Subject: A band saw for steel merchants and fabrication shops

Hello,

We sell workshop machines and want a semi-automatic horizontal band saw for cutting bar, tube and sections square. One person loads the stock and presses start. The saw then clamps, cuts, stops and opens up by itself. We expect to sell 200 a year. It is a middle-priced machine: buyers compare prices, but they keep it for many years.

It must take stock up to 450 mm wide and 270 mm high, with up to 500 kg resting on its feed side. Buyers cut everything from tool steel to mild steel, so we need several band speeds, from 35 m/min or slower to 80 m/min or faster, with real pull at the slow end. After a cut, the way must be clear for the next bar within 15 seconds.

Some things are fixed. Our customers' roller tracks are 620 mm high. We stock welded bands 4180 mm long, 34 x 1.1 mm. The supply is 380 V three-phase on a 16 A fuse.

With its covers shut the saw may fill a floor space of 2.4 x 1.5 m. Nothing may ever reach above 2.3 m, even with covers open for a band change. A 1.5 tonne hall crane must be able to set it down.

It works wet, and the coolant has to run back into the machine. The band must be covered outside the cut, and opening a cover must stop it, with interlocks to ISO 14119. A power cut must neither drop the saw nor release the work.

You build machine tools, so you know your shop: few tools for cutting gears, and no money for press tools at this volume.

Regards,
Purchasing

---

## What the cut and the stock ask for

- **Band loop.** A 4180 mm band on 420 mm wheels puts the wheel centres 1428.5 mm apart: 2 x 1428.5 + π x 421.1 = 4180.
- **Band tension.** I take about 190 N/mm² in both runs: 2 x 34 x 1.1 x 190 ≈ 14 kN on the idler's axle.
- **Stock weight.** The worst case is 500 kg on the middle of one feed roller.
- **Lifted weight.** The bow with its drive loads the lift with 4.7 kN.
- **Power cut.** Bow and vise must each be held by a valve that needs no current.

## How the bow travels

| Option | At the brief's limits | Verdict |
|---|---|---|
| Bow pivoted behind the drive wheel, at the height of its axis | To pass 20 mm over 270 mm stock at the fixed jaw, 740 mm from the pivot, the bow tilts about 23°. An open cover at the far end then reaches about 2.35 m | Too high |
| Two columns | Level travel, but a second ground column and bush pair, set parallel | Costs more than the job needs |
| One column and a guide post | Level travel of 340 mm; open covers reach 2.04 m | Chosen |

The column is 120 mm in diameter and stands inside the band's loop. Two bronze bushes, 365 mm apart between centres, run on it. A fork on an upright post, 1050 mm to the left, stops the bow from swinging. Its play is 0.15 mm a side, so the band can swing 0.3 x 450 / 1050 = 0.13 mm over the widest cut.

The wheels lean back 35° from upright. Upright wheels would need the guides to twist the band 90°; now it is 55°. Leaning 55° would leave the upper run only 421 x cos 55° + 12 = 254 mm above the table, too low for the stock.

## Pull at the slow end

| Option | Torque at 30 m/min | Verdict |
|---|---|---|
| Frequency inverter, geared for 90 m/min | 20.2 x 1.04 x 20 x 0.8 = 336 N m | Weak in tool steel |
| Four-step V-belt and 20:1 worm | 20.2 x 3.122 x 20 x 0.8 = 1009 N m | Chosen |

A 3 kW motor at 1420 rpm gives 20.2 N m. The steps give 30, 50, 75 and 90 m/min. The price is a belt moved by hand. The band runs toward the fixed jaw, so its pull presses the work on to that jaw.

We have no worm hob, so the wheel's throat and teeth are milled on five axes. Only the rim is bronze; it is bolted to an iron hub.

## Clamping without a long cylinder

A cylinder with 450 mm of stroke would make the saw 2.38 m long, which just fits. But its 3770 x 450 mm³ = 1.7 l of oil takes a 9 l/min pump 11 s. With another 11 s for the lift, the way is not clear within 15 s, unless a further switch stops the jaw short. Instead a handwheel and a Tr32 x 6 screw bring the jaw close, and a hollow piston with 60 mm of stroke pushes the screw. Its force is π/4 x (80² - 40²) x 2.2 = 8.3 kN at 22 bar. A pilot check valve keeps it shut without current. The jaws are 177 mm high, above the middle of a 270 mm round.

## Lift and feed

An 80 mm piston gives 5027 x 2.2 = 11 kN, 2.3 times the bow's load. The pump's 9 l/min raises the bow at 30 mm/s. The bow sinks by its own weight, and a valve on the desk meters the oil. A seat valve directly on the cylinder shuts without current, so a burst hose cannot drop a standing bow. During the cut that valve is open, and a 3 mm choke in the cylinder's foot limits the fall to an estimated 42 mm/s. The rod's end floats in the bow on a spherical washer, which keeps side load off the rod.

## Keeping the band straight and tight

An M24 screw pulls the idler's slider over 20 mm. Behind the slider, a plate with pull and push screws tilts the idler's axle to track the band. If that plate takes the whole tilting moment, the axle is worst loaded at its 40 mm seat there: 14 000 x 50 / 6283 = 111 N/mm², which C45 carries, as it yields at about 305 N/mm² when normalised.

Beside the cut, ball bearings on eccentric pins twist the band, and carbide pads guide it with 0.02 mm a side. The left guide slides 530 mm along a rail to stand close to the work.

## Pieces and processes at 200 a year

| Pieces | Material | Process, and what it asks of the shape |
|---|---|---|
| Base | S235 | Laser- or plasma-cut and welded; seats for vise and column faced afterwards |
| Bow | S235 | Welded and stress-relieved; 4 mm pads under gearbox, slider and rail milled true to the sleeve's seat |
| Vise bed, table, sleeve, pedestal, gear case, wheels | Cast iron | Sand cast with 1° draft and about 3 mm to machine |
| Jaws | Ductile iron | Sand cast, milled |
| Column | C45 | Turned from tube, ground, hard chromed |
| Output shaft | 42CrMo4 | Turned and ground, two keys at each hub |
| Worm | 16MnCr5 | Turned, case hardened, ground seats |
| Worm wheel rim, bushes, jaw nut | CuSn12 | Turned or milled |
| Cylinder barrels; heads | C45; ductile iron | Drawn tube honed; cast bar milled |
| Covers, cabinet, guards | DC01 | Laser-cut and bent, no press tools |

Motors, pumps, valves, bearings, seals, belt, band, switches, lamp and electrical devices are bought.

## Order of assembly

1. Weld base and bow, then machine their pads.
2. Bolt column, vise, rollers, post and lift cylinder to the base.
3. Build sleeve, tensioner, gearbox and wheels into the bow, and lower it over the column.
4. Fit belt, rail, guides, band, table, guards and covers.
5. Mount the cabinet and draw the cables in while the base's left bay is empty.
6. Slide the power pack in, connect pipes and hoses, and close the panels.

## Check against the brief

| Target | Verdict |
|---|---|
| 450 x 270 mm stock | Width met: the jaw opens 505 mm. Height missed: 290 mm is free under the nozzle's swivel at the end of the cut, and in the 20 mm left over the stock its 17 mm thick hose has only 20 - 17 = 3 mm to bend level, see below |
| 500 kg on the feed side | To be load-tested, with axles, vise and deck. The rollers' tubes see 4905 x 504 / 4 / 17 017 = 36 N/mm² |
| 35 to 80 m/min | Met: 30 to 90 |
| Pull at the slow end | Not shown: the drive is rated for 600 N m, and the motor can give 1009 N m at 30 m/min. V-belt, worm gear, output shaft and the band's grip on its wheel have to be worked out for that, or the torque must be limited; then to be tested |
| Clear within 15 s | Met by calculation for a next bar of about the same width: 340 / 30 s for the bow, then 60 / 40 s for the vise, 13 s in all at the pump's full flow; to be timed. A much wider bar also needs the handwheel; whether that may take longer is to be asked of the buyer |
| Track height 620 mm | Met at table and rollers |
| Stocked band | Met |
| Square cuts, and a cycle that runs by itself | Guides, valves, switches and controller are there; both to be tested |
| 16 A supply | Met in running: 6.8 + 2 + 0.2 + 0.7 = 9.7 A. The saw motor's starting current is to be tested on the fuse |
| 2.4 x 1.5 m floor | Met: 2.17 m long; about 1.31 m deep over the hanging cable loops |
| 2.3 m height | Met: 2.04 m, bow up and a cover swinging |
| 1.5 t crane | Met by estimate: about 1150 kg dry, to be weighed. Two lugs and two holes take the slings |
| Coolant returns | Tray, screen and sump are there; splashing to be tested |
| Band covered | Partly missed, see below |
| Cover stops the band | Each hinged cover pulls a tongue that forces two contacts open; run-down time to be tested. ISO 14119 is not yet shown to be met: defeat of the tongues, and faults masked by wiring three switches in series, have to be assessed |
| Power cut | Met by both holding valves; leakage to be tested |
| Middle price | Not costed; this has to be done for 200 a year before release |
| Many years of use | Not shown: the lives of bearings, worm gear and bushes have to be worked out |

Weak spots:

- With the left guide run right in, 787 - 420 = 367 mm of idle band is covered from the front only, because that guard must slide past the idler's housing. Between the housings, the guards end 7 mm above the tips of the teeth. At the brush, 1403 - 1316 = 87 mm of band runs outside the drive wheel's housing with no guard of its own. A telescoping rear guard must close the 367 mm, the guards must reach below the teeth, and a hood must close the gap at the brush. Their clearance to table and housings has to be worked out.
- The coolant nozzle and its supply hose hang into the space for large stock. The nozzle must leave its distributor from the side instead of from below; its reach to the cut has to be tested. For such stock the operator then bends it up along the beam. The hose must be shortened and clipped up under the beam, together with its tap.
- Bars whose centre of mass lies behind the rear roller need a separate stand. With its end at the cut, any bar over 2 x 380 = 760 mm is one, and tips when the vise opens. The customer's 620 mm roller track must carry it, anchored with its first roller less than 380 mm behind the saw's rear roller; the manual and a sign on the saw must demand this.
- The output shaft's fatigue safety is estimated at about 2 at normal band tension and 600 N m, and is less above either. It has to be worked out at the motor's 1009 N m too, unless the torque is limited. This needs a test.

Open points, not yet in the model that follows:

- Band guards, nozzle outlet, coolant hose and the sign for long bars: the saw cannot be released without them.

design.py (build123d, millimetres) builds the pieces and their assembly, and ends with product, the parts list, where each made piece names the folder of its shop programs. Its other words: bodies: what moves as one, the first standing still; joins: how the copies of a body hold; joints: a tree, each at 0 in the pose drawn; stops: copies that meet at the end of a range; couples: gears, screws, belts and cables; followers: pushed along until they touch; cables: drawn only; order: each copy with the way it comes from, and how far; show: about six seconds of the product at work; carries: the load of its use; yearly: how many are made in a year; spec: the ratings, loads, sizes and flows of such a product; drives: what moves each axis; tools: tool points with their payload; harnesses: wires and cables with their ends, holds and runs, cut to length. Part 1 of 10:

FILE: design.py
"""Column-type semi-automatic horizontal band saw for 300 round and 500 x 300 stock."""

import functools
import math
from collections import namedtuple
from statistics import mean

from build123d import *


RIGHT, LEFT, BACK, FRONT, UP, DOWN = (1, 0, 0), (-1, 0, 0), (0, 1, 0), (0, -1, 0), (0, 0, 1), (0, 0, -1)
CUT = Mode.SUBTRACT
RUN, TIGHT, SEAT = 0.05, 0.03, 0.02  # running clearance and press, both on the shaft; grip of a bearing ring that turns under its load
BALL_SEAT = 0.015  # grip of the thrust bearing on its screw
SEAL_RAMP = 20  # degrees of the lead-in over which a seal is pushed on its shaft, DIN 3760
SHEET = 1.5  # covers and cabinet
NIPPLE_D = 6  # grease nipples DIN 71412, M6
DRAFT, ALLOWANCE, BLEND = 1, 3, 4  # castings: degrees from the parting, machining stock, radius of inside corners

# Base. Datum: its front left corner, on the floor.
BASE_L, BASE_W, WALL = 1700, 700, 6
FOOT_W, FOOT_OUT, FOOT_IN, FOOT_T = 75, 62, 60, 10
FLOOR_Z = FOOT_T + WALL
DECK_L, DECK_Z, DECK_T = 1060, 435, 12
SEAT_END, SEAT_Z, SEAT_T = 1420, 395, 20
SUMP_Z, RIM_Z, KERB_Z = 340, 460, 485
FLARE, REAR_FLARE, FLARE_T = 50, 90, 3
BULKHEAD_X = (600, DECK_L - WALL)
RIB_T, RIB_SNIPE, DECK_RIB_H, SEAT_RIB_H, SEAT_RIB_PITCH = 10, 12, 55, 80, 70  # welded ribs
DUCT_Y, DUCT_Z = 620, 330  # way of the cables through the bulkheads
OIL_RISER, WIRE_RISER = (1122, 524), (1366, 484)  # where the lines come up through the column seat
FEED_RISERS = {"to regulator": (280, 80), "from regulator": (320, 80)}  # and through the deck
UNION_HOLE, UNION_L, UNION_DROP = 14.5, 38, 30  # bulkhead unions: their hole, their stud, and their tail under the plate
LIFT_DUCT = (OIL_RISER[1], SEAT_Z - SEAT_T - UNION_DROP)  # way of the lift hose through the bulkheads
HATCH_X, HATCH_Z, HATCH, HATCH_LAP, HATCH_T = (830, 1237), 240, (280, 150), 20, 2  # hand holes in the rear wall, above the coolant
FLOOR_LAP, BAFFLE_DRAIN = 1, (40, 20)  # both floors lie on the second bulkhead, and one seam from below joins all three
SLING_LUG, SLING_HOLE, SLING_LUGS = (60, 62, 12), 30, ((390, 40, DECK_Z), (1375, 30, SEAT_Z))  # width, height and plate
RISER_SLOT, GLAND_PLATE, GLAND_PLATE_T = (110, 44), (60, 150), 20
RISER_GLANDS = {"saw motor": (25, -31), "bow": (16, 5), "coolant pump": (16, 37)}  # thread and place along the plate
GLANDS, GLAND_PITCH, GLAND_THREAD = {12: (15, 6, 22), 16: (19, 10, 25), 25: (30, 18, 32)}, 1.5, 8  # by thread: flats, cable and height
ENTRY_Z, ENTRY_WINDOW = (140, 166), ((70, 362), (126, 180))  # two rows of glands in the front wall, and the cabinet's window round them
TIE_BRIDGE, TIE_BRIDGE_T, TIE_FOOT = (28, 12, 12), 2, 12  # welded on by two feet, for cable ties: length, width and height
LOOP_X, LOOP_T, LOOP_STAGGER = 1476, 10, 14  # stand and arm between which the bow's two cables hang, one on each face
LOOP_ENDS, LOOP_HEAD = {"stand": (820, 510), "arm": (995, 860)}, 52  # (y, z) of their clamps, and the size of the plate round them
LOOP_CLAMPS, LOOP_CLAMP_W = {10: (37, 27, 20, 35), 18: (42, 33, 26, 40)}, 30  # DIN 3015-1, by bore: length, height, pitch and length of the screws
VISE_DUCT = (640, 385)
DECK_DUCTS, SUMP_DRAIN, SUMP_LEVEL = {"lower switch": (250, 650), "holding valve": (990, 672)}, (350, 34), (350, 100)
GROMMETS = {"Bulkhead grommet": (70, WALL), "Hose grommet": (40, WALL), "Cable grommet": (16, 12), "Lamp grommet": (12, 8)}  # hole and wall
PORT_BOSS_L = 14
SCREEN_Z, LEDGE_W = 322, 20
LOUVRE_Y, LOUVRE_Z, LOUVRE_W, LOUVRE_H = 329, 226, 558, 412
LOUVRE, LOUVRE_PITCH, LOUVRE_ROWS, LOUVRE_UP = (100, 20, 9), (234, 31), 9, 16
NAME_X, NAME_Z, NAME_W, NAME_H, NAME_T = 946, 152, 238, 91, 3

# Vise. Datum: its centre line on the table's face.
TABLE_Z, VISE_Y = 620, 365
BED_X, BED_HALF, BED_H, BED_SOLE, BED_LIP = (110, 1095), 80, 138, 163, 20
BED_FEET, BED_FOOT_W, BED_FOOT_HALF, BED_POCKET_Z = (348, 861), 96, 115, -135
BED_FLANGE_Z, BED_END, BED_PAD, BED_LEDGE, BED_WAY = -106, 25, 83, -108, 46
FIXED_FACE, JAW_PLATE_T, JAW_H, JAW_L, JAW_SOLE = 1012, 15, 177, 175, 26
STOCK_W, STOCK_H, JAW_OPEN = 28, 45, 505
JAW_FACE = FIXED_FACE - STOCK_W
JAW_BOLT_X, JAW_BOSS_Z, NUT_L, BED_SLOT = -87, 41, 100, 50
BED_SLOT_X = FIXED_FACE - JAW_OPEN + JAW_BOLT_X - NUT_L / 2
TENON_X, TENON_H, BED_BORE = (1052, 1070), 4, 42
BED_DOWEL_AT, BED_DOWEL_D = (19, 103), 8  # from the middle of each foot
SERRATION_PITCH, SERRATION_DEPTH = 16, 0.8
JAW_SINK_D, JAW_SINK, JAW_SINK_R = 15, 9, 0.5  # counterbores of the jaw plate, rounded for the quench
SCREW_Z, SCREW_D, SCREW_PITCH, SCREW_X, SHANK_D = -45, 32, 6, (174, 985), 25  # Tr32 x 6
BORE, BARREL_D, ROD_D, HEAD_W, TIE_PITCH, SPIGOT = 80, 100, 40, 110, 82, 5  # both cylinders
LAND_D, LAND_H = 50, 3  # a piston ends its stroke on this land and leaves the port open
PISTON_SEAL, ROD_SEAL, BARREL_SEAL = (71, 5), (39, 4), (84, 2.5)  # O-rings, bore and cord
ROD_SEAL_Z, LIFT_SEAL_Z, BARREL_SEAL_DEPTH, GROOVE_D, GROOVE_W = 12, 25, 2, 71.5, 6.6
ROD_GROOVE_D, ROD_GROOVE_W, FACE_GROOVE_W, ROD_WIPER_D, ROD_WIPER_H, PORT_Y = 46.6, 5.4, 3.4, 50, 5, -33
G18, G14, G38, G12, G1, PORT_DEPTH = 9.73, 13.16, 16.66, 20.96, 33.25, 18  # pipe threads, ISO 228
PORT_WAY_D, CHOKE_D = 5, 3  # drillings from a port into the bore; the lift's lets the bow sink at 42 mm/s at most
PIPE_D, PIPE_WALL, PIPE_BEND, CONE_D, CONE_PITCH, CONE_GRIP = 8, 1, 28, 14, 1.5, 8  # oil pipe, and cone fittings 8L, ISO 8434-1
CONE_MOUTH, CONE_L, PIPE_STOP = 10.1, 4.7, 7  # a pipe passes the 24 degree cone and ends on the stop, so deep in its fitting
ADAPTER_L, ELBOW_H, ELBOW_L, ELBOW_SLANT, HOSE_END_L = 16, 13, 24, 45, 26
FEED_PIPE_Y, LIFT_PIPE_Z = 321, 500  # where the feed valve's pipes rise, and the top of the lift's
CLAMP_STROKE, CLAMP_LEFT, CLAMP_PISTON, CLAMP_HEAD_T = 60, 5, 30, 28
CLAMP_BARREL_L = CLAMP_STROKE + CLAMP_PISTON + 2 * SPIGOT
CLAMP_X = BED_X[0] - CLAMP_HEAD_T - CLAMP_BARREL_L
CLAMP_PISTON_X = CLAMP_X + CLAMP_BARREL_L - SPIGOT - CLAMP_LEFT - CLAMP_PISTON / 2
CLAMP_ROD_X, THRUST_T = (-56, 170), 4
HANDWHEEL_X, HANDWHEEL_D, HANDWHEEL_HUB, HANDWHEEL_BORE, GRIP_AT = CLAMP_ROD_X[0] - THRUST_T, 100, 34, 18, (34, 27)
TABLE_X, TABLE_Y, TABLE_T, TABLE_BRACKET, TABLE_RIB = (515, 1020), (-365, -165), 30, (578, 973), 15
STOP_SOCKET, STOP_SOCKET_Y, STOP_BAR_D = (1036, -45), (-305, -215), 28
ROLLER_X, ROLLER_Y, ROLLER_D, ROLLER_CHEEK_T = (498, 1022), (535, 620), 60, 10
ROLLER_BORE, ROLLER_AXLE_D = 40, 25

# Column and lift. Datum: the column's axis on the column seat.
COLUMN_X, COLUMN_Y, COLUMN_D, COLUMN_BORE, COLUMN_SEAT_D = 1215, 385, 120, 80, 110
CAP_SEAT_D, CAP_SEAT_L = 84, 28
COLUMN_L, COLUMN_CAP_H = 1020, 50
PEDESTAL_W, PEDESTAL_T, PEDESTAL_D, PEDESTAL_H, PEDESTAL_BOLTS = 230, 20, 150, 180, 95
PEDESTAL_DOWELS, DOWEL_D = ((-66, 100), (100, 66)), 10
SLEEVE_W, SLEEVE_Z, SLEEVE_L, BUSH_D, BUSH_L, WIPER_H = 150, 615, 467, 130, 90, 6
SLEEVE_SHIM, SLEEVE_DOWELS = 1, ((-58, 135), (58, 265))
LIFT, LIFT_Y = 340, 615
LIFT_FOOT_W, LIFT_HEAD_T, LIFT_BARREL_L = 150, 35, 470
LIFT_PISTON_Z = LIFT_HEAD_T + SPIGOT + 3  # clear of the foot when the bow lies on its stop bolt
LIFT_PISTON_L = LIFT_HEAD_T + LIFT_BARREL_L - SPIGOT - LIFT - LIFT_PISTON_Z  # with its stop tube
LIFT_TOP = 2 * LIFT_HEAD_T + LIFT_BARREL_L
BRIDGE_Z, BRIDGE_T, BOW_STOP_AT = 975, 20, (42, 10)
BALL_WASHER_D, BALL_WASHER_H, BALL_WASHER_R = 36, 11, 27  # spherical washer and seat DIN 6319, on which the bridge lies
ROD_NECK_D, ROD_FLOAT, ROD_END_PLAY, ROD_STUD = 20, 2, 0.5, (16, 26)  # the rod's end is free to shift and tilt in the bridge
HOLDING_BODY, HOLDING_INLET, HOLDING_COIL_Y = ((-36, 0), (-48, 50), (-15, 15)), (-18, -35, 15), 32  # valve on the lift's port
SETTER_Y, SETTER_D, SETTER_Z, SETTER_L, SETTER_FOOT, SETTER_ARM_T = -90, 12, 1270, 265, 22.5, 12
SETTER_FLAT_X, SETTER_FLAT_Z = -4.5, (SETTER_FOOT + 2, SETTER_L - 6)  # for the clamp screw
BALL_D, BALL_STUD_L = 25, 11
SWITCH_Z, SWITCH_REACH = 961, 69  # middle of the upper switch, and from there to the top of its pressed roller
SWITCH_PRESS, SWITCH_TRAVEL = 2, 5
SWITCH_T, SWITCH_HOLES = 31, (15, 27)
POST_X, POST_Y, POST_W, POST_D, POST_TOP, POST_FOOT_T = 165, 650, 60, 50, 1105, 20
FORK_Z, FORK_H, FORK_HALF, FORK_ARM_X, WEAR_T, POST_PLAY = 680, 80, 52, 240, 10, 0.15
OIL_GROOVE, OIL_WAY_D = (38, 4, 1), 3  # in the wear pads: length, width and depth, and the drilling from the nipple
PUMP_X, PUMP_Y, PUMP_FLANGE_T, PUMP_OUTLET, PUMP_ENTRY = 1348, 618, 8, (0, 60, 62), (-64, -22, 88)  # coolant pump

# Bow. Datum: the middle of the band in the cut; x along it, s up the lean, n square to the covers.
BAND_L, BAND_W, BAND_T, BAND_TEETH, TOOTH_H = 4180, 34, 1.1, 494, 3
BAND_Y, BAND_Z, LEAN = 240, 632, 35
WHEEL_D, FLANGE_D, RIM_N, FLANGE_N = 420, 440, -11, (17.5, 25)
WHEEL_S = (WHEEL_D + BAND_T) / 2
DRIVE_X = 1540
IDLER_X = DRIVE_X - round(BAND_L / 2 - math.pi * WHEEL_S, 1)
UPRIGHT_RUN = (424, 1128)  # the band stands upright between these
BOW_X, BOW_S, BOW_CORNER, BOW_SHOULDER = (-190, 1838), (-32, 625), 104, 74
BACK_N, FACE_N, RIM_T = (-40, -28), 60, 3
FACED_T = 4  # pads under gearbox, tensioner and rail, milled true to the sleeve's seat after welding
FACED_N = BACK_N[0] - FACED_T
CHANNEL_S, CHANNEL_END, CHANNEL_T, STEP_S = 470, 1814, 4, 548
GAP_X, GAP_S, GAP_N = (1120, 1302), 513, 30  # the channel's corner is set back behind the sleeve, where the band is laid in
GAP_COVER_X, GAP_COVER_S = (1138, 1306), (474, 540)
THROAT_S, LEFT_RIM_END, RIGHT_RIM_END, LEFT_NOTCH_S, RIGHT_NOTCH_S = 432, 322, 1403, 75, 45
INLET_S, INNER_WALL_S, INNER_WALL_N = 7, 405, (34, 72)  # rim and inner wall leave the band a slit into the drive wheel's housing
OUTLET_W, OUTLET_PLAY = 8, 2  # the idler's wall leaves the band such a slit, and its guards so much room
BEAM_Y, BEAM_Z, BEAM_D, BEAM_H, BEAM_WALL, BEAM_R = 309, 963, 120, 90, 8, 10
CHEEK_T, IDLER_CHEEK_T, CHEEK_FRONT, CHEEK_BACK, CHEEK_FOOT = 20, 10, 305, 670, 660
BEAM_X = (388, COLUMN_X - SLEEVE_W / 2 - CHEEK_T)
DRIVE_CHEEK_X = COLUMN_X + SLEEVE_W / 2 + SLEEVE_SHIM
HINGE_S, HINGE_N, HINGE_D, HINGE_LUG, HINGE_HALF = 551, 66, 10, 6, 42
HINGE_CLIP, HINGE_CLIP_Z = (5, 11, 0.7), HINGE_HALF + 0.3  # E-clips DIN 6799 keep the covers on their pins: groove, outside and thickness
LEFT_HINGES, MIDDLE_HINGES, RIGHT_HINGES = (-83, 280), (557, 1050), (1372, 1695)
LEFT_COVER_X, MIDDLE_COVER_X, RIGHT_COVER_X = (BOW_X[0], 375), (379, 1136), (1308, BOW_X[1])
INNER_WALL_X = RIGHT_COVER_X[0] + 3
CREASE_S, CREASE_N, COVER_LIP_N = (100, 430), 92, 70
HANDLE_X, HANDLE_S, HANDLE_L, HANDLE_PITCH = (95, 1582), 168, 150, 132
INTERLOCK_X, INTERLOCK_S = (-150, 1795), 400
INTERLOCK_AT = {"left": (INTERLOCK_X[0], INTERLOCK_S), "right": (INTERLOCK_X[1], INTERLOCK_S), "middle": (875, 456)}
INTERLOCK_BODY, INTERLOCK_PITCH = (30, 25, 76), 48  # tongue switches: an opening cover forces both their contacts apart
KEY_W, KEY_T, KEY_S, KEY_N, KEY_BEND, KEY_PITCH = 13, 2, -3.5, (28, 58, 74), 13, 13  # their tongues: back, then tip, bend and top; they are bent to the cover's swing
STRIKER_W, STRIKER_L, STRIKER_T = 28, 18, 2
IDLER_RIB_X, IDLER_RIB_S, IDLER_RIB_H, GUSSET_LEGS, GUSSET_PITCH = (-150, 320), 93, 50, (70, 90), 140
FRONT_BOX, REAR_BOX, BOX_WALL, BOX_POST = (50, 120, 30), (110, 140, 45), 3, 10  # junction boxes with their lids
FRONT_STRIP, REAR_STRIP = (5.6, -26, 9), (5.2, 12, 20)  # their terminals: pitch, and the wire entries' place along the box and height
TROUGH_T = 4
RATING_X, RATING_PLATE, LABEL_T = 760, (150, 62), 0.5
LEAD_S, LEAD_D, CABLE_D, CONDUIT_D, CLIP_T, CLIP_REACH = INTERLOCK_S + 45, 6, 10, 18, 2, 9
REAR_BOX_AT, LANES = (1015, 567), {"band sensor": 593, "left switch": 567, "middle switch": 541, "right switch": 599, "bow": 573}  # s of each cable on the back plate
ARM_CLIPS, PLATE_CLIPS = ((880, 978), (700, 1030)), (1380, 1215)  # of the bow cable: (y, z) on the loop arm, and x on the back plate
CLIP_PITCH, LEFT_CLIPS_X, RIGHT_CLIPS_X = 190, 810, 1220  # of the leads on the back plate, and their first clips
LINK_X = 972  # where the cable between the junction boxes leaves the rear one
SOCKET_L, COIL_PLUG, COIL_NOSE = 12, (28, 24), (30, 0, 14)  # M12 sockets; width and height of the valves' plugs, and where the cable leaves them
HOSE_D, HOSE_BORE, BARB_D = 12, 8, 9  # coolant hose; the oil hoses DN 6 are as thick
DISTRIBUTOR_H, NOZZLE_BASE_H = 31, 10
INTERLOCK_DUCTS = [*[(x, LEAD_S, BACK_N[0]) for x in INTERLOCK_X], (INTERLOCK_AT["middle"][0] - 50, (THROAT_S + CHANNEL_S) / 2, BACK_N[0])]
TENSION_Z, TENSION_TRAVEL, TENSION_PITCH, TENSION_END = -30, 20, 3, -217
TENSION_GRIP, TENSION_THREAD = 40, 70  # the screw's length in the slider with the band taut, and the slider's thread
SLIDER_X, SLIDER_HALF, SLIDER_H, WAY_T = (-120, 80), 60, 55, 16
KEEPER_X, KEEPER_W, KEEPER_H, KEEPER_LIP = (-25, 225), 30, 30, 14
KEEPER_NIPPLE, SLIDER_NIPPLE = (sum(KEEPER_X) / 2, SLIDER_HALF - KEEPER_LIP / 2, -KEEPER_H), (-95, 0, -SLIDER_H)  # grease for the ways and the thread
TENSION_SEAT_X, TENSION_SEAT_T, TENSION_SEAT_W, TENSION_SEAT_H, SEAT_STOP, THRUST_W = -160, 40, 130, 64, (25, 6), 11
THRUST_D, THRUST_SINK, COLLAR = (25, 42), 4, (25, 40, 16)  # bearing 51105 and collar DIN 705
AXLE_D, AXLE_SEAT_D, AXLE_COLLAR_D, IDLER_BEARING_N = 35, 40, 50, (-20, 22)
AXLE_LAND_D, AXLE_LAND_N = 52, (FACED_N - 10, FACED_N - 1)  # the axle rocks on this land to track the band
TRACK_L, TRACK_W, TRACK_T, TRACK_GAP = 150, 84, 25, 3
TRACK_Z = -SLIDER_H - TRACK_GAP - TRACK_T
CAP_SEAL, CAP_GROOVE_D, CAP_SPIGOT = (68, 2.5), 68.2, 8  # O-ring of the idler's cap
IDLER_HOLES, IDLER_HOLE_D = 250, 76
BAND_SENSOR_AT = (IDLER_X + TENSION_TRAVEL / 2, WHEEL_S + IDLER_HOLES / 2)  # counts the idler's holes
SENSOR_GAP, SENSOR_TAIL = 3, 26
IDLER_HUB_D, IDLER_HUB_N, DRIVE_HUB_D, DRIVE_HUB_N = 100, (-26, 56), 130, (-22, 58)
RIM_BORE, WEB_T, IDLER_SEAL_W = 380, 12, 5
BRUSH_X, BRUSH_Y, BRUSH_Z, BRUSH_D, BRUSH_W = 1345, 262, 572.4, 90, 16  # its rim lies on the tips of the teeth
BRUSH_WEAR = 8

# Guides. Datum: the band's middle under each arm.
RAIL_X, RAIL_Y, RAIL_Z, SLOT_Z = (376, 1120), 275, (966, 1053), 1011
RAIL_T, RAIL_DOWEL_X = BEAM_Y - FACED_T - RAIL_Y, (510, 1055)
GUIDE_X, GUIDE_TRAVEL = (513, 1083), 530
ARM_HALF, ARM_WIDE, ARM_FRONT, ARM_FOOT, ARM_KNEE, CLAMP_OFFSET = 33, 44, -30, 46, 305, 5
T_NUT_L, STEM_D, STEM_L, STEM_SCREW_Z, SPOUT_W, SPOUT_Z = 40, 25, 45, 68, 14, (-2, 50, 95)
SPOUT_CLEAR = 5  # on the guide's outer stop, from the widest stock that the vise takes
GUIDE_OUT = FIXED_FACE - JAW_OPEN - SPOUT_CLEAR - SPOUT_W - ARM_HALF - GUIDE_X[0]
GUIDE_IN = GUIDE_OUT + GUIDE_TRAVEL
HEAD_HALF, PAD_X, PAD_Z, PAD_D, PAD_L, PAD_PLAY, PAD_PLATE_T = 28, 17, 3, 20, 22, 0.02, 8
BACK_PAD_D, BACK_PAD_T = 16, 6  # the band's back runs on its flat face
TWIST_X, TWIST_Z, TWIST_D, ECCENTRIC, PIN_D, PIN_FLATS, HEAD_Z = -17, 1, 30, 0.5, 10, 12, (-14, 20)
TWIST_Y = (TWIST_D + BAND_T) / 2 + PAD_PLAY
GUARD_Z, GUARD_TOP, GUARD_T, GUARD_L, GUARD_UPRIGHT = (-10, 33), 132, 2, (535, 200), (42, 23)
GUARD_LIP, GUARD_BACK, GUARD_BACK_L = 16, 22, 165  # the channel ends short of the wheels, and only front and lip slide past the idler
GUARD_NOSE, GUARD_PLAY, FIXED_GUARD_X, FIXED_GUARD_TOE = (30, 37), 1.5, (270, 420), 30  # the left guard slides into the idler's housing, over a fixed one

# Gearbox. Datum: the drive wheel's axis on the back of the bow
MODULE, STARTS, TEETH, WORM_D, WORM_L, GEAR_W, BACKLASH = 6, 2, 40, 60, 100, 44, 0.35
LEAD_ANGLE = math.asin(STARTS * MODULE / WORM_D)
GEAR_D = TEETH * MODULE / math.cos(LEAD_ANGLE)
GEAR_OUTSIDE_D, GEAR_RIM_BORE, GEAR_WEB_T, GEAR_SPIGOT_D = 262, 192, 14, 140  # a bronze rim, bolted to an iron hub
GEAR_HUB_D, GEAR_FLANGE_D, GEAR_FLANGE_T = 100, 188, 16
WORM_LEAD = math.pi * WORM_D * math.tan(LEAD_ANGLE)
RUN_OUT_D, RUN_OUT_Z, RUN_OUT_R = 44, 112, 1  # room for the threading tool
WORM_Y, WORM_Z = round((WORM_D + GEAR_D) / 2, 1), -85
CASE_D, CASE_BORE, CASE_DEPTH, CASE_WALL, CASE_SPIGOT_D, CASE_SPIGOT_H, CASE_FOOT_D = 304, 264, 140, 14, 130, 10, 220
COVER_T, COVER_BOSS_D, COVER_BOSS_H, SHIM = 15, 120, 21, 0.5  # the gaskets under cover and caps also set the bearings' play
OUTPUT_SEAL, WORM_SEAL, WHEEL_SEAT_D = (60, 85, 10), (35, 52, 7), 55
KEY_SIDES = (1, -1)  # each hub on the output shaft has two keys
NECK_D, NECK_X, NECK_SEAT, WORM_CAP_T = 116, (-150, 300), 25, 10
FRONT_BEARING_Z, REAR_BEARING_Z, GEAR_HUB_Z = -18, -141, (-131, -55)
MOTOR_PAD_Y, MOTOR_PLATE_T, MOTOR_PLATE_X = WORM_Y + 65, 12, (70, 280)
EYE_AT = (30, MOTOR_PAD_Y + 10, WORM_Z)
FILL_AT, FILL_PAD, FILL_WAY = (-98, *EYE_AT[1:]), 36, (16, 42)  # filler and breather on top of the worm's tunnel, beside the thread: its pad, and the way down
MOTOR_AXIS, MOTOR_FOOT_T, MOTOR_SHAFT_D, MOTOR_SHAFT_L, MOTOR_INLET = 100, 14, 28, 60, (119, 0, -150)  # IEC 100L
MOTOR_HOLE_Y, MOTOR_HOLE_Z, MOTOR_FOOT_Y, MOTOR_FOOT_Z, MOTOR_EARTH = 80, (-63, -203), 100, (-221, -45), (-82, -168)
MOTOR_LID, MOTOR_BOARD, MOTOR_STUDS = (140, 150), 112, {"U1": -27, "V1": -9, "W1": 9, "PE": 30}  # in its terminal box: x of lid and board, y of the studs
MOTOR_STUD_Z = (-84, -66)  # the studs for the cable, and those of the star point
MOTOR_Y, MOTOR_Z = MOTOR_PAD_Y + MOTOR_PLATE_T + MOTOR_AXIS, -315
JACK_LUG, JACK_GAP, JACK_H, JACK_L = (30, 20, 15), 30, 10, 100  # the screw that pushes the motor to tension the belt: its lug, room, height and length
BELT_X = NECK_X[1] + WORM_CAP_T
BELT_CENTRES = math.hypot(MOTOR_Y - WORM_Y, MOTOR_Z - WORM_Z)
MOTOR_IN, MOTOR_OUT = 24, 42  # its way in the slots takes 18 off the centres to fit the belt, and adds 34 to take it up, ISO 155
MOTOR_WAY, MOTOR_MID = MOTOR_IN + MOTOR_OUT, (MOTOR_OUT - MOTOR_IN) / 2
GUARD_CENTRES = math.hypot(MOTOR_Y - WORM_Y, MOTOR_Z - MOTOR_MID - WORM_Z)
MOTOR_STEPS, WORM_STEPS, STEP_W, PULLEY_Z, BELT_STEP = (82, 122, 158, 175), (256, 228, 198, 182), 19, 12, 1  # 30, 50, 75, 90 m/min
VEE_FLOOR, VEE_RIM, PULLEY_HUB_D, WASHER_Z, PULLEY_PARTING = -11, 2.75, 56, 50, 41  # SPA grooves, from their pitch circle
BELT_GUARD_R, BELT_GUARD_H, BELT_GUARD_T = (172, 132), 95, 2
STAY_Z, STAY_L = MOTOR_Z + 10, BELT_X - MOTOR_PLATE_X[1]  # holds the guard's far end on the motor plate

# Cabinet. Datum: the base's.
CABINET_W, CABINET_D, CABINET_Z, DOOR_D, DOOR_TOP = 436, 187, (115, 818), 20, 655
DESK_Z, DESK_SLOPE, DESK_L, DESK_T, PANEL_T = 708, 30, 198, 2, 2
FOAM_SHEET, FOAM_T = 3, 2  # the panel's gasket, free and squeezed
DOOR_HINGES, DOOR_HINGE_HALF, LOCK_X, LOCK_Z = (227, 590), 30, 385, 385
ISOLATOR_AT, GLAND_AT = (-118, 689), (-134, 181)
DATA_AT, DATA_PLATE = (-65, 552), (64, 36)
SCREEN_AT, PILOT_AT, STOP_AT, FEED_AT = (168, 101), (306, 151), (367, 146), (345, 58)
FEED_DEPTH = 50
FEED_PORTS = {"to regulator": (-13, 0, -FEED_DEPTH), "from regulator": (13, 0, -FEED_DEPTH)}
POCKET_HALF, POCKET_FLOOR, POCKET_ROOF = 36, (24, 640), (96, 700)  # the feed valve's own room, open to the rear: each wall's place on the desk and height
PLATE_Z, PLATE_W, PLATE_H, PLATE_T, STANDOFF_L = 410, 380, 440, 3, 12
DIN_ROWS, DIN_L, TERMINAL_W = (127, -33, -170), 330, 6.2
WIRING_ROWS, WIRING_W, WIRING_H, WIRING_PITCH, WIRE_Z = (207, 47, -113), 25, 40, 12, 20
SIDE_DUCT_X, SIDE_DUCT_L, DUCT_SCREW = (DIN_L + WIRING_W) / 2, WIRING_ROWS[0] - WIRING_ROWS[2] + WIRING_W, 12
SCREEN_DEPTH, PILOT_DEPTH, STOP_DEPTH, ISOLATOR_PITCH = 34, 47, 57, 14
SCREEN_POWER, SCREEN_DATA, CONTROLLER_DATA = (55, 0, -SCREEN_DEPTH), (15, -35, -SCREEN_DEPTH), (-35, 0)  # sockets
POWER_SOCKET, DATA_SOCKET = (15.6, 9, 9), (11.9, 6.9, 14)  # pluggable terminal 5.08 with three poles, and RJ45
DOOR_FRAME_W, STRIKE_HALF = 15, 30
LIP_INSET, LIP_H, DOOR_SEAL = 9, 13.2, (10, 8)

# Power pack. Datum: the middle of the tank's underside
PACK_X, PACK_Y, TANK_L, TANK_W, TANK_H, TANK_T, TANK_LIP, LID_T = 290, 329, 440, 380, 156, 3, 25, 8
GASKET_SHEET, GASKET_T = 2, 1.6  # rubber gaskets, free and squeezed
TANK_FEET, FILLER_H, RETURN_PIPE = (TANK_L / 2 + 20, 120), 20, (12, 2, 120)
PACK_SLIDE = 2 * PIPE_STOP + 2  # the pack is pushed back in the slots of its feet to take the feed pipes in
LID_Z, TANK_PORTS, DRAIN_SEAL = TANK_H + GASKET_T + LID_T, {"oil level": (0, 105), "oil drain": (-90, 26)}, (8, 2)
PACK_MOTOR_AT, MANIFOLD_AT, MANIFOLD, FILLER_AT = (-80, -105), (-110, 100), (160, 80, 70), (-190, 16)
OIL_PUMP_AXIS, OIL_PUMP_FOOT_T, OIL_PUMP_HALF, OIL_PUMP_ENTRY = 80, 10, 45, (0, -100, 100)  # IEC 80, from the middle of its feet
SUCTION_X, SUCTION_L, SUCTION_THREAD, STRAINER_D, STRAINER_L = 165, 140, 12, 46, 60
OIL_INLET, OIL_OUTLET = (SUCTION_X, 0, OIL_PUMP_AXIS - OIL_PUMP_HALF), (SUCTION_X, OIL_PUMP_HALF, OIL_PUMP_AXIS)
OIL_LEAK = (SUCTION_X + 28, -24, OIL_INLET[2])  # the pump's case drains to the tank
GROMMETS |= {"Suction grommet": (31, LID_T), "Leak oil grommet": (23.5, LID_T)}
VALVE_X, VALVE_H, CHECK_H = (-30, 30), 42, 40
VALVE_Z, PRESSURE_SWITCH_L = (MANIFOLD[2], MANIFOLD[2] + CHECK_H), 60  # the lift's valve, and the vise's on its check valve
CAVITY = ((19.05, 15), (17.5, 19), (12.7, 29))  # cartridge cavity 08, 3/4-16: diameters and depths

# Places of the modules
BASE = Location()
VISE = Pos(0, VISE_Y, TABLE_Z)
JAW = VISE * Pos(JAW_FACE, 0, 0)
COLUMN = Pos(COLUMN_X, COLUMN_Y, SEAT_Z)
COLUMN_TOP = COLUMN * Pos(0, 0, COLUMN_L + COLUMN_CAP_H)
SETTER = Pos(COLUMN_X, COLUMN_Y + SETTER_Y, SETTER_Z)
SLEEVE = Pos(COLUMN_X, COLUMN_Y, SLEEVE_Z)
JACK = Pos(COLUMN_X, LIFT_Y, SEAT_Z)
HOLDING = JACK * Pos(-LIFT_FOOT_W / 2, 0, LIFT_HEAD_T / 2)
BRIDGE = Pos(COLUMN_X, LIFT_Y, BRIDGE_Z)
RISER = Pos(*WIRE_RISER, SEAT_Z + GASKET_T + GLAND_PLATE_T)
POST = Pos(POST_X, POST_Y, DECK_Z)
FORK = Pos(POST_X, POST_Y, FORK_Z)
BOW = Pos(0, BAND_Y, BAND_Z) * Rot(90 - LEAN, 0, 0)
BEAM = Pos(0, BEAM_Y, BEAM_Z)
RAIL = Pos(0, RAIL_Y, SLOT_Z)
IDLER = BOW * Pos(IDLER_X, WHEEL_S, 0)
DRIVE = BOW * Pos(DRIVE_X, WHEEL_S, 0)
SLIDEWAY = BOW * Pos(0, WHEEL_S, FACED_N)
SLIDER = SLIDEWAY * Pos(IDLER_X, 0, 0)
TENSION = SLIDEWAY * Plane((0, 0, TENSION_Z), x_dir=BACK, z_dir=RIGHT).location
BEHIND_SEAT = TENSION * Pos(0, 0, TENSION_SEAT_X + TENSION_SEAT_T)
GEARBOX = DRIVE * Pos(0, 0, FACED_N)
GEAR = GEARBOX * Pos(0, 0, WORM_Z)
NECK = Plane((0, WORM_Y, WORM_Z), x_dir=FRONT, z_dir=RIGHT).location
WORM = GEARBOX * NECK
MOTOR = GEARBOX * Plane((BELT_X, MOTOR_Y, MOTOR_Z), x_dir=BACK, z_dir=RIGHT).location
BELT_JACK = MOTOR * Plane((-MOTOR_AXIS, MOTOR_FOOT_Y + JACK_GAP, sum(MOTOR_HOLE_Z) / 2), x_dir=DOWN, z_dir=FRONT).location
BELT, BELT_GUARD = (GEARBOX * Plane((BELT_X, WORM_Y, WORM_Z), x_dir=(0, MOTOR_Y - WORM_Y, MOTOR_Z - out - WORM_Z), z_dir=RIGHT).location for out in (0, MOTOR_MID))
LEFT_GUIDE, RIGHT_GUIDE = (Pos(x, BAND_Y, BAND_Z) for x in GUIDE_X)
HEADS = (LEFT_GUIDE, RIGHT_GUIDE * Rot(0, 0, 180))
BRUSH = Plane((BRUSH_X, BRUSH_Y, BRUSH_Z), x_dir=RIGHT, z_dir=FRONT).location
LATCHES = [BOW * Plane((x + side * -BOW_CORNER * 0.6, BOW_S[0] + BOW_CORNER * 0.4, FACE_N), x_dir=(1, side, 0), z_dir=(side, -1, 0)).location for x, side in zip(BOW_X, (-1, 1))]
LOUVRES = Plane((0, LOUVRE_Y, LOUVRE_Z), x_dir=FRONT, z_dir=LEFT).location
NAME = Plane((NAME_X, 0, NAME_Z), x_dir=RIGHT, z_dir=FRONT).location
HATCHES = [Plane((x, BASE_W, HATCH_Z), x_dir=LEFT, z_dir=BACK).location for x in HATCH_X]
DESK = Pos(0, -CABINET_D, DESK_Z) * Rot(DESK_SLOPE, 0, 0)
PANEL = DESK * Pos(0, 0, FOAM_T)
PLATE = Plane((CABINET_W / 2, -SHEET - STANDOFF_L, PLATE_Z), x_dir=RIGHT, z_dir=FRONT).location
ISOLATOR = Plane((0, *ISOLATOR_AT), x_dir=FRONT, z_dir=LEFT).location
LOCK = Plane((LOCK_X, -CABINET_D, LOCK_Z), x_dir=RIGHT, z_dir=FRONT).location
UPPER_SWITCH = Plane((COLUMN_X, COLUMN_Y - SLEEVE_W / 2, SWITCH_Z), x_dir=RIGHT, z_dir=FRONT).location
LOWER_SWITCH = Plane((POST_X + POST_W / 2, POST_Y, FORK_Z - SWITCH_REACH), x_dir=BACK, z_dir=RIGHT).location
JUNCTION = Plane((BEAM_X[1], 345, 826), x_dir=FRONT, z_dir=LEFT).location
SENSOR_BOX = BOW * Plane((*REAR_BOX_AT, BACK_N[0]), x_dir=BACK, z_dir=DOWN).location
INTERLOCKS = {name: BOW * Pos(*at) for name, at in INTERLOCK_AT.items()}
DISTRIBUTOR = Pos(884, 330, BEAM_Z)
LAMP = Pos(915, 352, BEAM_Z + BEAM_H)
LAMP_GROMMET = LAMP * Pos(70, 36, -BEAM_H)  # its lead leaves the beam here, and so passes over stock 300 high
LAMP_FOOT_H, LAMP_ARM_L, LAMP_RISE, LAMP_SWITCH = 114, 330, 41.5, (12, 54)
LAMP_KNEE = LAMP * Pos(0, 0, LAMP_FOOT_H)
LAMP_NECK = LAMP_KNEE * Pos(-LAMP_ARM_L * math.cos(math.radians(LAMP_RISE)), 0, LAMP_ARM_L * math.sin(math.radians(LAMP_RISE)))
LUG_T, TOOTHED = 1, (6.4, 11, 0.7)  # earth lugs and their washers DIN 6798
EARTH_LUGS = {
    "base earth": Pos(110, 60, FLOOR_Z) * Rot(0, 0, 180),
    "motor earth": MOTOR * Plane((MOTOR_EARTH[0], MOTOR_FOOT_Y, MOTOR_EARTH[1]), x_dir=DOWN, z_dir=BACK).location,
    "bow earth": MOTOR * Plane((-MOTOR_AXIS, 155, -190), x_dir=DOWN, z_dir=RIGHT).location,
}
PACK = Pos(PACK_X, PACK_Y, FLOOR_Z)
TANK_LID = PACK * Pos(0, 0, LID_Z - LID_T)
OIL_PUMP = PACK * Pos(*PACK_MOTOR_AT, LID_Z)
COOLANT_PUMP = Pos(PUMP_X, PUMP_Y, SEAT_Z)
VALVE_BLOCK = PACK * Pos(*MANIFOLD_AT, LID_Z)
COIL_SOCKETS = [Pos(0, y, 44) * Rot(0, 0, 180) for y in (-62, 62)]  # on a directional valve
HOLDING_SOCKET = Plane((-38, HOLDING_COIL_Y, 50), x_dir=UP, z_dir=LEFT).location
MOTORS, SOLENOIDS = ("saw motor", "oil pump", "coolant pump"), ("raise", "feed", "clamp", "unclamp", "holding valve")
COIL_PLUGS = dict(zip(SOLENOIDS, [*[VALVE_BLOCK * Pos(x, 0, z) * socket for x, z in zip(VALVE_X, VALVE_Z) for socket in COIL_SOCKETS], HOLDING * HOLDING_SOCKET]))
LOOP_PLACES = {(d, name): Plane((x, *at), x_dir=DOWN, z_dir=out).location * Pos(out[0] * LOOP_STAGGER / 2, 0, 0)
               for d, x, out in ((CABLE_D, LOOP_X, LEFT), (CONDUIT_D, LOOP_X + LOOP_T, RIGHT)) for name, at in LOOP_ENDS.items()}
LOOP_PLACES |= {(CABLE_D, f"arm {k}"): Plane((LOOP_X, *at), x_dir=(0, *[b - a for a, b in zip(*ARM_CLIPS)]), z_dir=LEFT).location for k, at in enumerate(ARM_CLIPS, 1)}
LOOP_PLACES |= {(CABLE_D, f"plate {k}"): BOW * Plane((x, LANES["bow"], BACK_N[0]), x_dir=LEFT, z_dir=DOWN).location for k, x in enumerate(PLATE_CLIPS, 1)}
CLAMP_PLACES = {bore_d: {name: place for (d, name), place in LOOP_PLACES.items() if d == bore_d} for bore_d in LOOP_CLAMPS}
CLAMP_SCREWS = {host: [f"{name} clamp {d}" for d, name in LOOP_PLACES if name.startswith(host)] for host in ("stand", "arm", "plate")}


def grid(xs, ys, zs):
    """Every point with one of these x, y and z."""
    xs, ys, zs = (v if isinstance(v, (tuple, list)) else (v,) for v in (xs, ys, zs))
    return [(x, y, z) for x in xs for y in ys for z in zs]


def both(half, middle=0):
    return middle - half, middle + half


def circle(d, count, z, start=0):
    """Points on a bolt circle about Z."""
    turns = [math.radians(start + 360 * k / count) for k in range(count)]
    return [(d / 2 * math.cos(t), d / 2 * math.sin(t), z) for t in turns]


def ng6(x, z):
    """The four M5 of a valve face, ISO 4401-03, lying along Y."""
    return [(x + v - 15.5, u - 20.25, z) for u, v in ((0, 0), (40.5, -0.75), (40.5, 31.75), (0, 31))]


# P-clips: diameter of the line, datum, places on the face that carries them, way of the line, way out of the face
Clips = namedtuple("Clips", "d frame places along out")
CLIPS = {
    "sensor clips": Clips(LEAD_D, BOW, grid([LEFT_CLIPS_X - k * CLIP_PITCH for k in range(4)], LANES["band sensor"], BACK_N[0]), RIGHT, DOWN),
    "sensor plug clip": Clips(LEAD_D, BOW, [(BAND_SENSOR_AT[0], 480, BACK_N[0])], FRONT, DOWN),
    "left switch clips": Clips(LEAD_D, BOW, grid([LEFT_CLIPS_X - k * CLIP_PITCH for k in range(5)], LANES["left switch"], BACK_N[0]), LEFT, DOWN),
    "left grommet clip": Clips(LEAD_D, BOW, [(INTERLOCK_X[0] + 70, LEAD_S + 70, BACK_N[0])], (-1, -1, 0), DOWN),
    "right switch clips": Clips(LEAD_D, BOW, grid([RIGHT_CLIPS_X + k * CLIP_PITCH for k in range(3)], LANES["right switch"], BACK_N[0]), RIGHT, DOWN),
    "right grommet clip": Clips(LEAD_D, BOW, [(INTERLOCK_X[1] - 70, LEAD_S + 70, BACK_N[0])], (1, -1, 0), DOWN),
    "link clip": Clips(LEAD_D, BOW, [(LINK_X + 14, THROAT_S + 10, BACK_N[0])], (1, -1, 0), DOWN),
    "hose clips": Clips(HOSE_D, BASE, grid(both(-(SLEEVE_W + CHEEK_T) / 2, COLUMN_X), CHEEK_BACK, 1022), LEFT, BACK),
}
BACK_CLIPS = [name for name, clips in CLIPS.items() if clips.frame is BOW]


def clip_planes(clips):
    return [Plane(p, x_dir=clips.along, z_dir=clips.out) for p in clips.places]

# Tie bridges: the piece that they are welded to, the way out of its face, and each one's place with the way of its cables
BRIDGES = {
    "Front wall": (BACK, {"motors 1": ((260, WALL, 90), RIGHT), "motors 2": ((480, WALL, 90), RIGHT), "control 1": ((460, WALL, 215), RIGHT),
                          "valves 1": ((252, WALL, 270), UP), "valves 2": ((140, WALL, 375), LEFT), "switch 1": ((295, WALL, 290), UP)}),
    "Bulkhead": (LEFT, {"motors 3": ((BULKHEAD_X[0], 160, 115), BACK), "motors 4": ((BULKHEAD_X[0], 400, 115), BACK), "motors 5": ((BULKHEAD_X[0], 600, 180), (0, 1, 1)),
                        "control 2": ((BULKHEAD_X[0], 140, 240), BACK), "control 3": ((BULKHEAD_X[0], 370, 240), BACK)}),
    "Deck": (DOWN, {"valves 3": ((55, 150, DECK_Z - DECK_T), BACK), "valves 4": ((55, 310, DECK_Z - DECK_T), BACK), "valves 5": ((55, 435, DECK_Z - DECK_T), BACK),
                    **{f"switch {k}": ((DECK_DUCTS["lower switch"][0], y, DECK_Z - DECK_T), BACK) for k, y in enumerate((150, 340, 530), 2)}}),
    "Rear wall": (FRONT, {"motors 6": ((750, BASE_W - WALL, 328), RIGHT), "motors 7": ((910, BASE_W - WALL, 328), RIGHT),
                          "control 4": ((750, BASE_W - WALL, 356), RIGHT), "control 5": ((910, BASE_W - WALL, 356), RIGHT)}),
    "Column seat": (DOWN, {"motors 8": ((1205, 590, SEAT_Z - SEAT_T), (2, -1, 0)), "control 6": ((1215, 520, SEAT_Z - SEAT_T), (2, -1, 0))}),
    "Cabinet shell": (RIGHT, {"cord 1": ((SHEET, -110, 330), UP), "cord 2": ((SHEET, -110, 560), UP), "door": ((SHEET, -140, 350), DOWN)}),
}
BRIDGE_PLACES = {name: (host, Plane(at, x_dir=way, z_dir=out).location) for host, (out, bridges) in BRIDGES.items() for name, (at, way) in bridges.items()} | {
    "desk": ("Cabinet shell", Plane((CABINET_W / 2, -SHEET, 695), x_dir=UP, z_dir=FRONT).location),
    "screen tie": ("Pocket cheek", Plane((FEED_AT[0] - POCKET_HALF - SHEET, -100, 662), x_dir=BACK, z_dir=LEFT).location)}

# Cable entries of the two junction boxes: thread, place, way out
JUNCTION_ENTRIES = {"upper switch": (12, (FRONT_BOX[0] / 2, 24, 14), RIGHT), "lamp": (12, (-FRONT_BOX[0] / 2, 42, 14), LEFT), "link": (12, (-FRONT_BOX[0] / 2, 20, 14), LEFT)}
SENSOR_ENTRIES = {name: (d, (LANES[name] - REAR_BOX_AT[1], side * REAR_BOX[1] / 2, 18), (0, side, 0))
                  for name, d, side in (("band sensor", 12, -1), ("left switch", 12, -1), ("middle switch", 12, -1), ("right switch", 12, 1), ("bow", 16, 1))}
SENSOR_ENTRIES["link"] = (12, (-REAR_BOX[0] / 2, LINK_X - REAR_BOX_AT[0], 12), LEFT)


def lid_screws(size):
    """The corner posts of a junction box, on its lid."""
    width, length, high = size
    return grid(both((width - BOX_POST) / 2), both((length - BOX_POST) / 2), high)


# Screws: kind, thread, length, datum, places at which the heads or their washers bear, way of the shanks;
# clinch: how far under the heads the clinch nuts of thin sheet lie
Screws = namedtuple("Screws", "kind d length frame places way washer clinch", defaults=[False, 0])
CAP, HEX, BUTTON, GRUB, KNOB = "Cap screw", "Hex bolt", "Button screw", "Set screw", "Star knob"
SCREWS = {
    "louvre panel": Screws(CAP, 6, 10, LOUVRES, [p for p in grid((-267, 0, 267), (-192, 0, 192), SHEET) if p[0] or p[1]], DOWN, washer=True),
    "gland plate": Screws(CAP, 6, 35, RISER, grid(both(20), both(66), 0), DOWN),
    "name plate": Screws(BUTTON, 4, 8, NAME, grid(both(NAME_W / 2 - 8), both(NAME_H / 2 - 8), NAME_T), DOWN),
    **{f"hatch {k}": Screws(BUTTON, 6, 10, place, grid((0, *both((HATCH[0] + HATCH_LAP) / 2)), both((HATCH[1] + HATCH_LAP) / 2), HATCH_T), DOWN) for k, place in enumerate(HATCHES, 1)},
    "bed": Screws(CAP, 16, 45, VISE, grid(BED_FEET, both(97), BED_POCKET_Z), DOWN),
    "table": Screws(CAP, 16, 40, VISE, [(780, -BED_PAD - TABLE_RIB, -88), *grid(both(140, 780), -BED_PAD - TABLE_RIB, -60)], BACK),
    "fixed jaw": Screws(CAP, 12, 45, VISE, grid(1082, (-36, 0, 36), JAW_SOLE), DOWN),
    "jaw toe": Screws(CAP, 12, 45, VISE, grid(1040, (-28, 0, 28), -BED_LIP), UP),
    "jaw plate": Screws(CAP, 8, 20, VISE, grid(FIXED_FACE + JAW_SINK, both(45), (45, 140)), RIGHT),
    "jaw": Screws(CAP, 20, 60, JAW, [(JAW_BOLT_X, 0, JAW_BOSS_Z)], DOWN),
    "roller left": Screws(HEX, 12, 35, BASE, grid(ROLLER_X[0] - ROLLER_CHEEK_T, ROLLER_Y, TABLE_Z - ROLLER_D / 2), RIGHT),
    "roller right": Screws(HEX, 12, 35, BASE, grid(ROLLER_X[1] + ROLLER_CHEEK_T, ROLLER_Y, TABLE_Z - ROLLER_D / 2), LEFT),
    "pedestal": Screws(CAP, 16, 40, COLUMN, [p for p in grid(*[(-PEDESTAL_BOLTS, 0, PEDESTAL_BOLTS)] * 2, PEDESTAL_T) if p[0] or p[1]], DOWN),
    "setting arm": Screws(HEX, 12, 35, COLUMN_TOP, [(0, 0, SETTER_ARM_T)], DOWN),
    "setting rod": Screws(KNOB, 6, 16, COLUMN_TOP, [(SETTER_FLAT_X - 16, SETTER_Y, SETTER_ARM_T / 2)], RIGHT),
    "upper wiper": Screws(CAP, 6, 16, SLEEVE, circle(160, 4, SLEEVE_L + 3, 45), DOWN),
    "lower wiper": Screws(CAP, 6, 16, SLEEVE, circle(160, 4, -3, 45), UP),
    "sleeve left": Screws(HEX, 16, 40, BASE, grid(BEAM_X[1], both(58, COLUMN_Y), (700, 930)), RIGHT),
    "sleeve right": Screws(HEX, 16, 40, BASE, grid(DRIVE_CHEEK_X + CHEEK_T, COLUMN_Y + 58, (700, 790)), LEFT),
    "lift foot": Screws(CAP, 12, 55, JACK, grid(both(62), both(62), LIFT_HEAD_T), DOWN),
    "bow stop": Screws(HEX, 16, 80, JACK, [(*BOW_STOP_AT, LIFT_TOP + 80)], DOWN),
    "post": Screws(CAP, 12, 35, POST, grid(both(52), both(22), POST_FOOT_T), DOWN),
    "fork": Screws(HEX, 12, 35, FORK, grid(FORK_ARM_X + 12 - POST_X, both(30), (18, 62)), LEFT, washer=True),
    "fork pad front": Screws(CAP, 6, 25, FORK, grid(0, -FORK_HALF, (20, 60)), BACK),
    "fork pad rear": Screws(CAP, 6, 25, FORK, grid(0, FORK_HALF, (20, 60)), FRONT),
    "upper switch": Screws(CAP, 5, 40, UPPER_SWITCH, grid(*map(both, SWITCH_HOLES), SWITCH_T), DOWN),
    "lower switch": Screws(CAP, 5, 40, LOWER_SWITCH, grid(*map(both, SWITCH_HOLES), SWITCH_T), DOWN),
    "junction box": Screws(BUTTON, 5, 12, JUNCTION, grid(0, both(FRONT_BOX[1] / 2 - 10), BOX_WALL), DOWN),
    "junction lid": Screws(BUTTON, 4, 10, JUNCTION, lid_screws(FRONT_BOX), DOWN),
    "sensor box": Screws(BUTTON, 5, 12, SENSOR_BOX, grid(both(REAR_BOX[0] / 2 - 10), 0, BOX_WALL), DOWN),
    "sensor lid": Screws(BUTTON, 4, 10, SENSOR_BOX, lid_screws(REAR_BOX), DOWN),
    "motor lid": Screws(CAP, 4, 16, MOTOR, grid(MOTOR_LID[1] - 3, both(44), (-142, -54)), LEFT),
    **{f"{name} clamp {d}": Screws(CAP, 6, LOOP_CLAMPS[d][3], place, grid(0, both(LOOP_CLAMPS[d][2] / 2), LOOP_CLAMPS[d][1]), DOWN) for (d, name), place in LOOP_PLACES.items()},
    **{f"{name} plug": Screws(CAP, 3, 30, place, [(0, 0, COIL_PLUG[1])], DOWN) for name, place in COIL_PLUGS.items()},
    "coolant pump": Screws(CAP, 6, 20, COOLANT_PUMP, circle(130, 4, PUMP_FLANGE_T, 45), DOWN),
    "keepers": Screws(CAP, 10, 45, SLIDEWAY, grid((0, 100, 200), both(SLIDER_HALF + KEEPER_W / 2), -KEEPER_H), UP),
    "tension seat": Screws(CAP, 12, 80, SLIDEWAY, grid(TENSION_SEAT_X + TENSION_SEAT_T / 2, (*both(28), *both(51)), -TENSION_SEAT_H), UP),
    "collar": Screws(GRUB, 8, 10, BEHIND_SEAT, [((COLLAR[0] - RUN) / 2 + 10, 0, COLLAR[2] / 2)], LEFT),
    "tracking pull": Screws(CAP, 12, 45, SLIDER, grid(both(38), both(27), TRACK_Z), UP),
    "tracking push": Screws(GRUB, 12, 45, SLIDER, grid(both(60), 0, -SLIDER_H - 45), UP),
    "idler cap": Screws(CAP, 6, 16, IDLER, circle(86, 3, IDLER_HUB_N[1] + 5, 30), DOWN),
    "gearbox": Screws(HEX, 12, 40, DRIVE, circle(186, 6, BACK_N[1]), DOWN, washer=True),
    "gear cover": Screws(CAP, 8, 30, GEARBOX, circle(284, 6, -CASE_DEPTH - COVER_T), UP),
    "gear rim": Screws(CAP, 10, 30, GEAR, circle((GEAR_SPIGOT_D + GEAR_RIM_BORE) / 2, 10, -GEAR_WEB_T / 2), UP),
    "blind cap": Screws(CAP, 8, 25, WORM, circle(98, 4, NECK_X[0] - WORM_CAP_T, 45), UP),
    "open cap": Screws(CAP, 8, 25, WORM, circle(98, 4, BELT_X + BELT_GUARD_T, 45), DOWN),
    "hub plate": Screws(CAP, 8, 25, DRIVE, circle(100, 8, DRIVE_HUB_N[1] + 10, 22.5), DOWN),
    "drive wheel": Screws(HEX, 16, 45, DRIVE, [(0, 0, DRIVE_HUB_N[1] + 16)], DOWN),
    "motor plate": Screws(HEX, 12, 35, GEARBOX, grid((95, 255), MOTOR_PAD_Y + MOTOR_PLATE_T, both(32, WORM_Z)), FRONT, washer=True),
    "motor": Screws(HEX, 10, 45, MOTOR, grid(-MOTOR_AXIS - MOTOR_PLATE_T, both(MOTOR_HOLE_Y), MOTOR_HOLE_Z), RIGHT, washer=True),  # IEC 100L feet
    "belt jack": Screws(HEX, 8, JACK_L, BELT_JACK, [(0, JACK_H, JACK_GAP - JACK_L)], UP),
    "worm pulley": Screws(HEX, 10, 30, BELT, [(0, 0, PULLEY_Z + 55)], DOWN),
    "motor pulley": Screws(HEX, 10, 30, MOTOR, [(0, 0, MOTOR_SHAFT_L + 7)], DOWN),
    "guard stay": Screws(CAP, 6, 40, GEARBOX, [(BELT_X + BELT_GUARD_T, MOTOR_PAD_Y + MOTOR_PLATE_T / 2, STAY_Z)], LEFT),
    "guard lid": Screws(BUTTON, 6, 10, BELT_GUARD, [(-152, 0, BELT_GUARD_H), *grid(215, both(130), BELT_GUARD_H)], DOWN),
    "rail": Screws(BUTTON, 8, 20, RAIL, grid((410, 580, 750, 920, 1090), 25, 0), BACK),
    "left clamp": Screws(HEX, 16, 85, RAIL, [(GUIDE_X[0] + CLAMP_OFFSET, BAND_Y + ARM_FRONT - RAIL_Y, 0)], BACK, washer=True),
    "right clamp": Screws(HEX, 16, 85, RAIL, [(GUIDE_X[1] - CLAMP_OFFSET, BAND_Y + ARM_FRONT - RAIL_Y, 0)], BACK, washer=True),
    "left stem": Screws(GRUB, 10, 30, LEFT_GUIDE, [(0, -STEM_D / 2 + 2 - 30, STEM_SCREW_Z)], BACK),
    "right stem": Screws(GRUB, 10, 30, RIGHT_GUIDE, [(0, -STEM_D / 2 + 2 - 30, STEM_SCREW_Z)], BACK),
    **{f"{name} pad plate {side}": Screws(CAP, 4, 16, head, grid(both(11, PAD_X), side * (HEAD_HALF + PAD_PLATE_T), both(12, PAD_Z)), (0, -side, 0)) for name, head in zip(("left", "right"), HEADS) for side in (-1, 1)},
    **{f"{name} pad {side}": Screws(GRUB, 8, 16, head, [(PAD_X, side * (BAND_T / 2 + PAD_PLAY + PAD_L + 16), PAD_Z)], (0, -side, 0)) for name, head in zip(("left", "right"), HEADS) for side in (-1, 1)},
    **{f"{name} pins": Screws(GRUB, 5, 12, head, grid(TWIST_X + ECCENTRIC - (PIN_D - SEAT) / 2 - 12, both(TWIST_Y), 30), RIGHT) for name, head in zip(("left", "right"), HEADS)},
    "left guard": Screws(BUTTON, 5, 12, LEFT_GUIDE, grid(-ARM_HALF - 7, ARM_FRONT, (70, 106)), BACK),
    "right guard": Screws(BUTTON, 5, 12, RIGHT_GUIDE, grid(ARM_HALF + 7, ARM_FRONT, (70, 106)), BACK),
    "fixed guard": Screws(BUTTON, 4, 8, BOW, grid(both(13, (FIXED_GUARD_X[0] + LEFT_RIM_END) / 2), BOW_S[0], -8), BACK, clinch=RIM_T + GUARD_T),
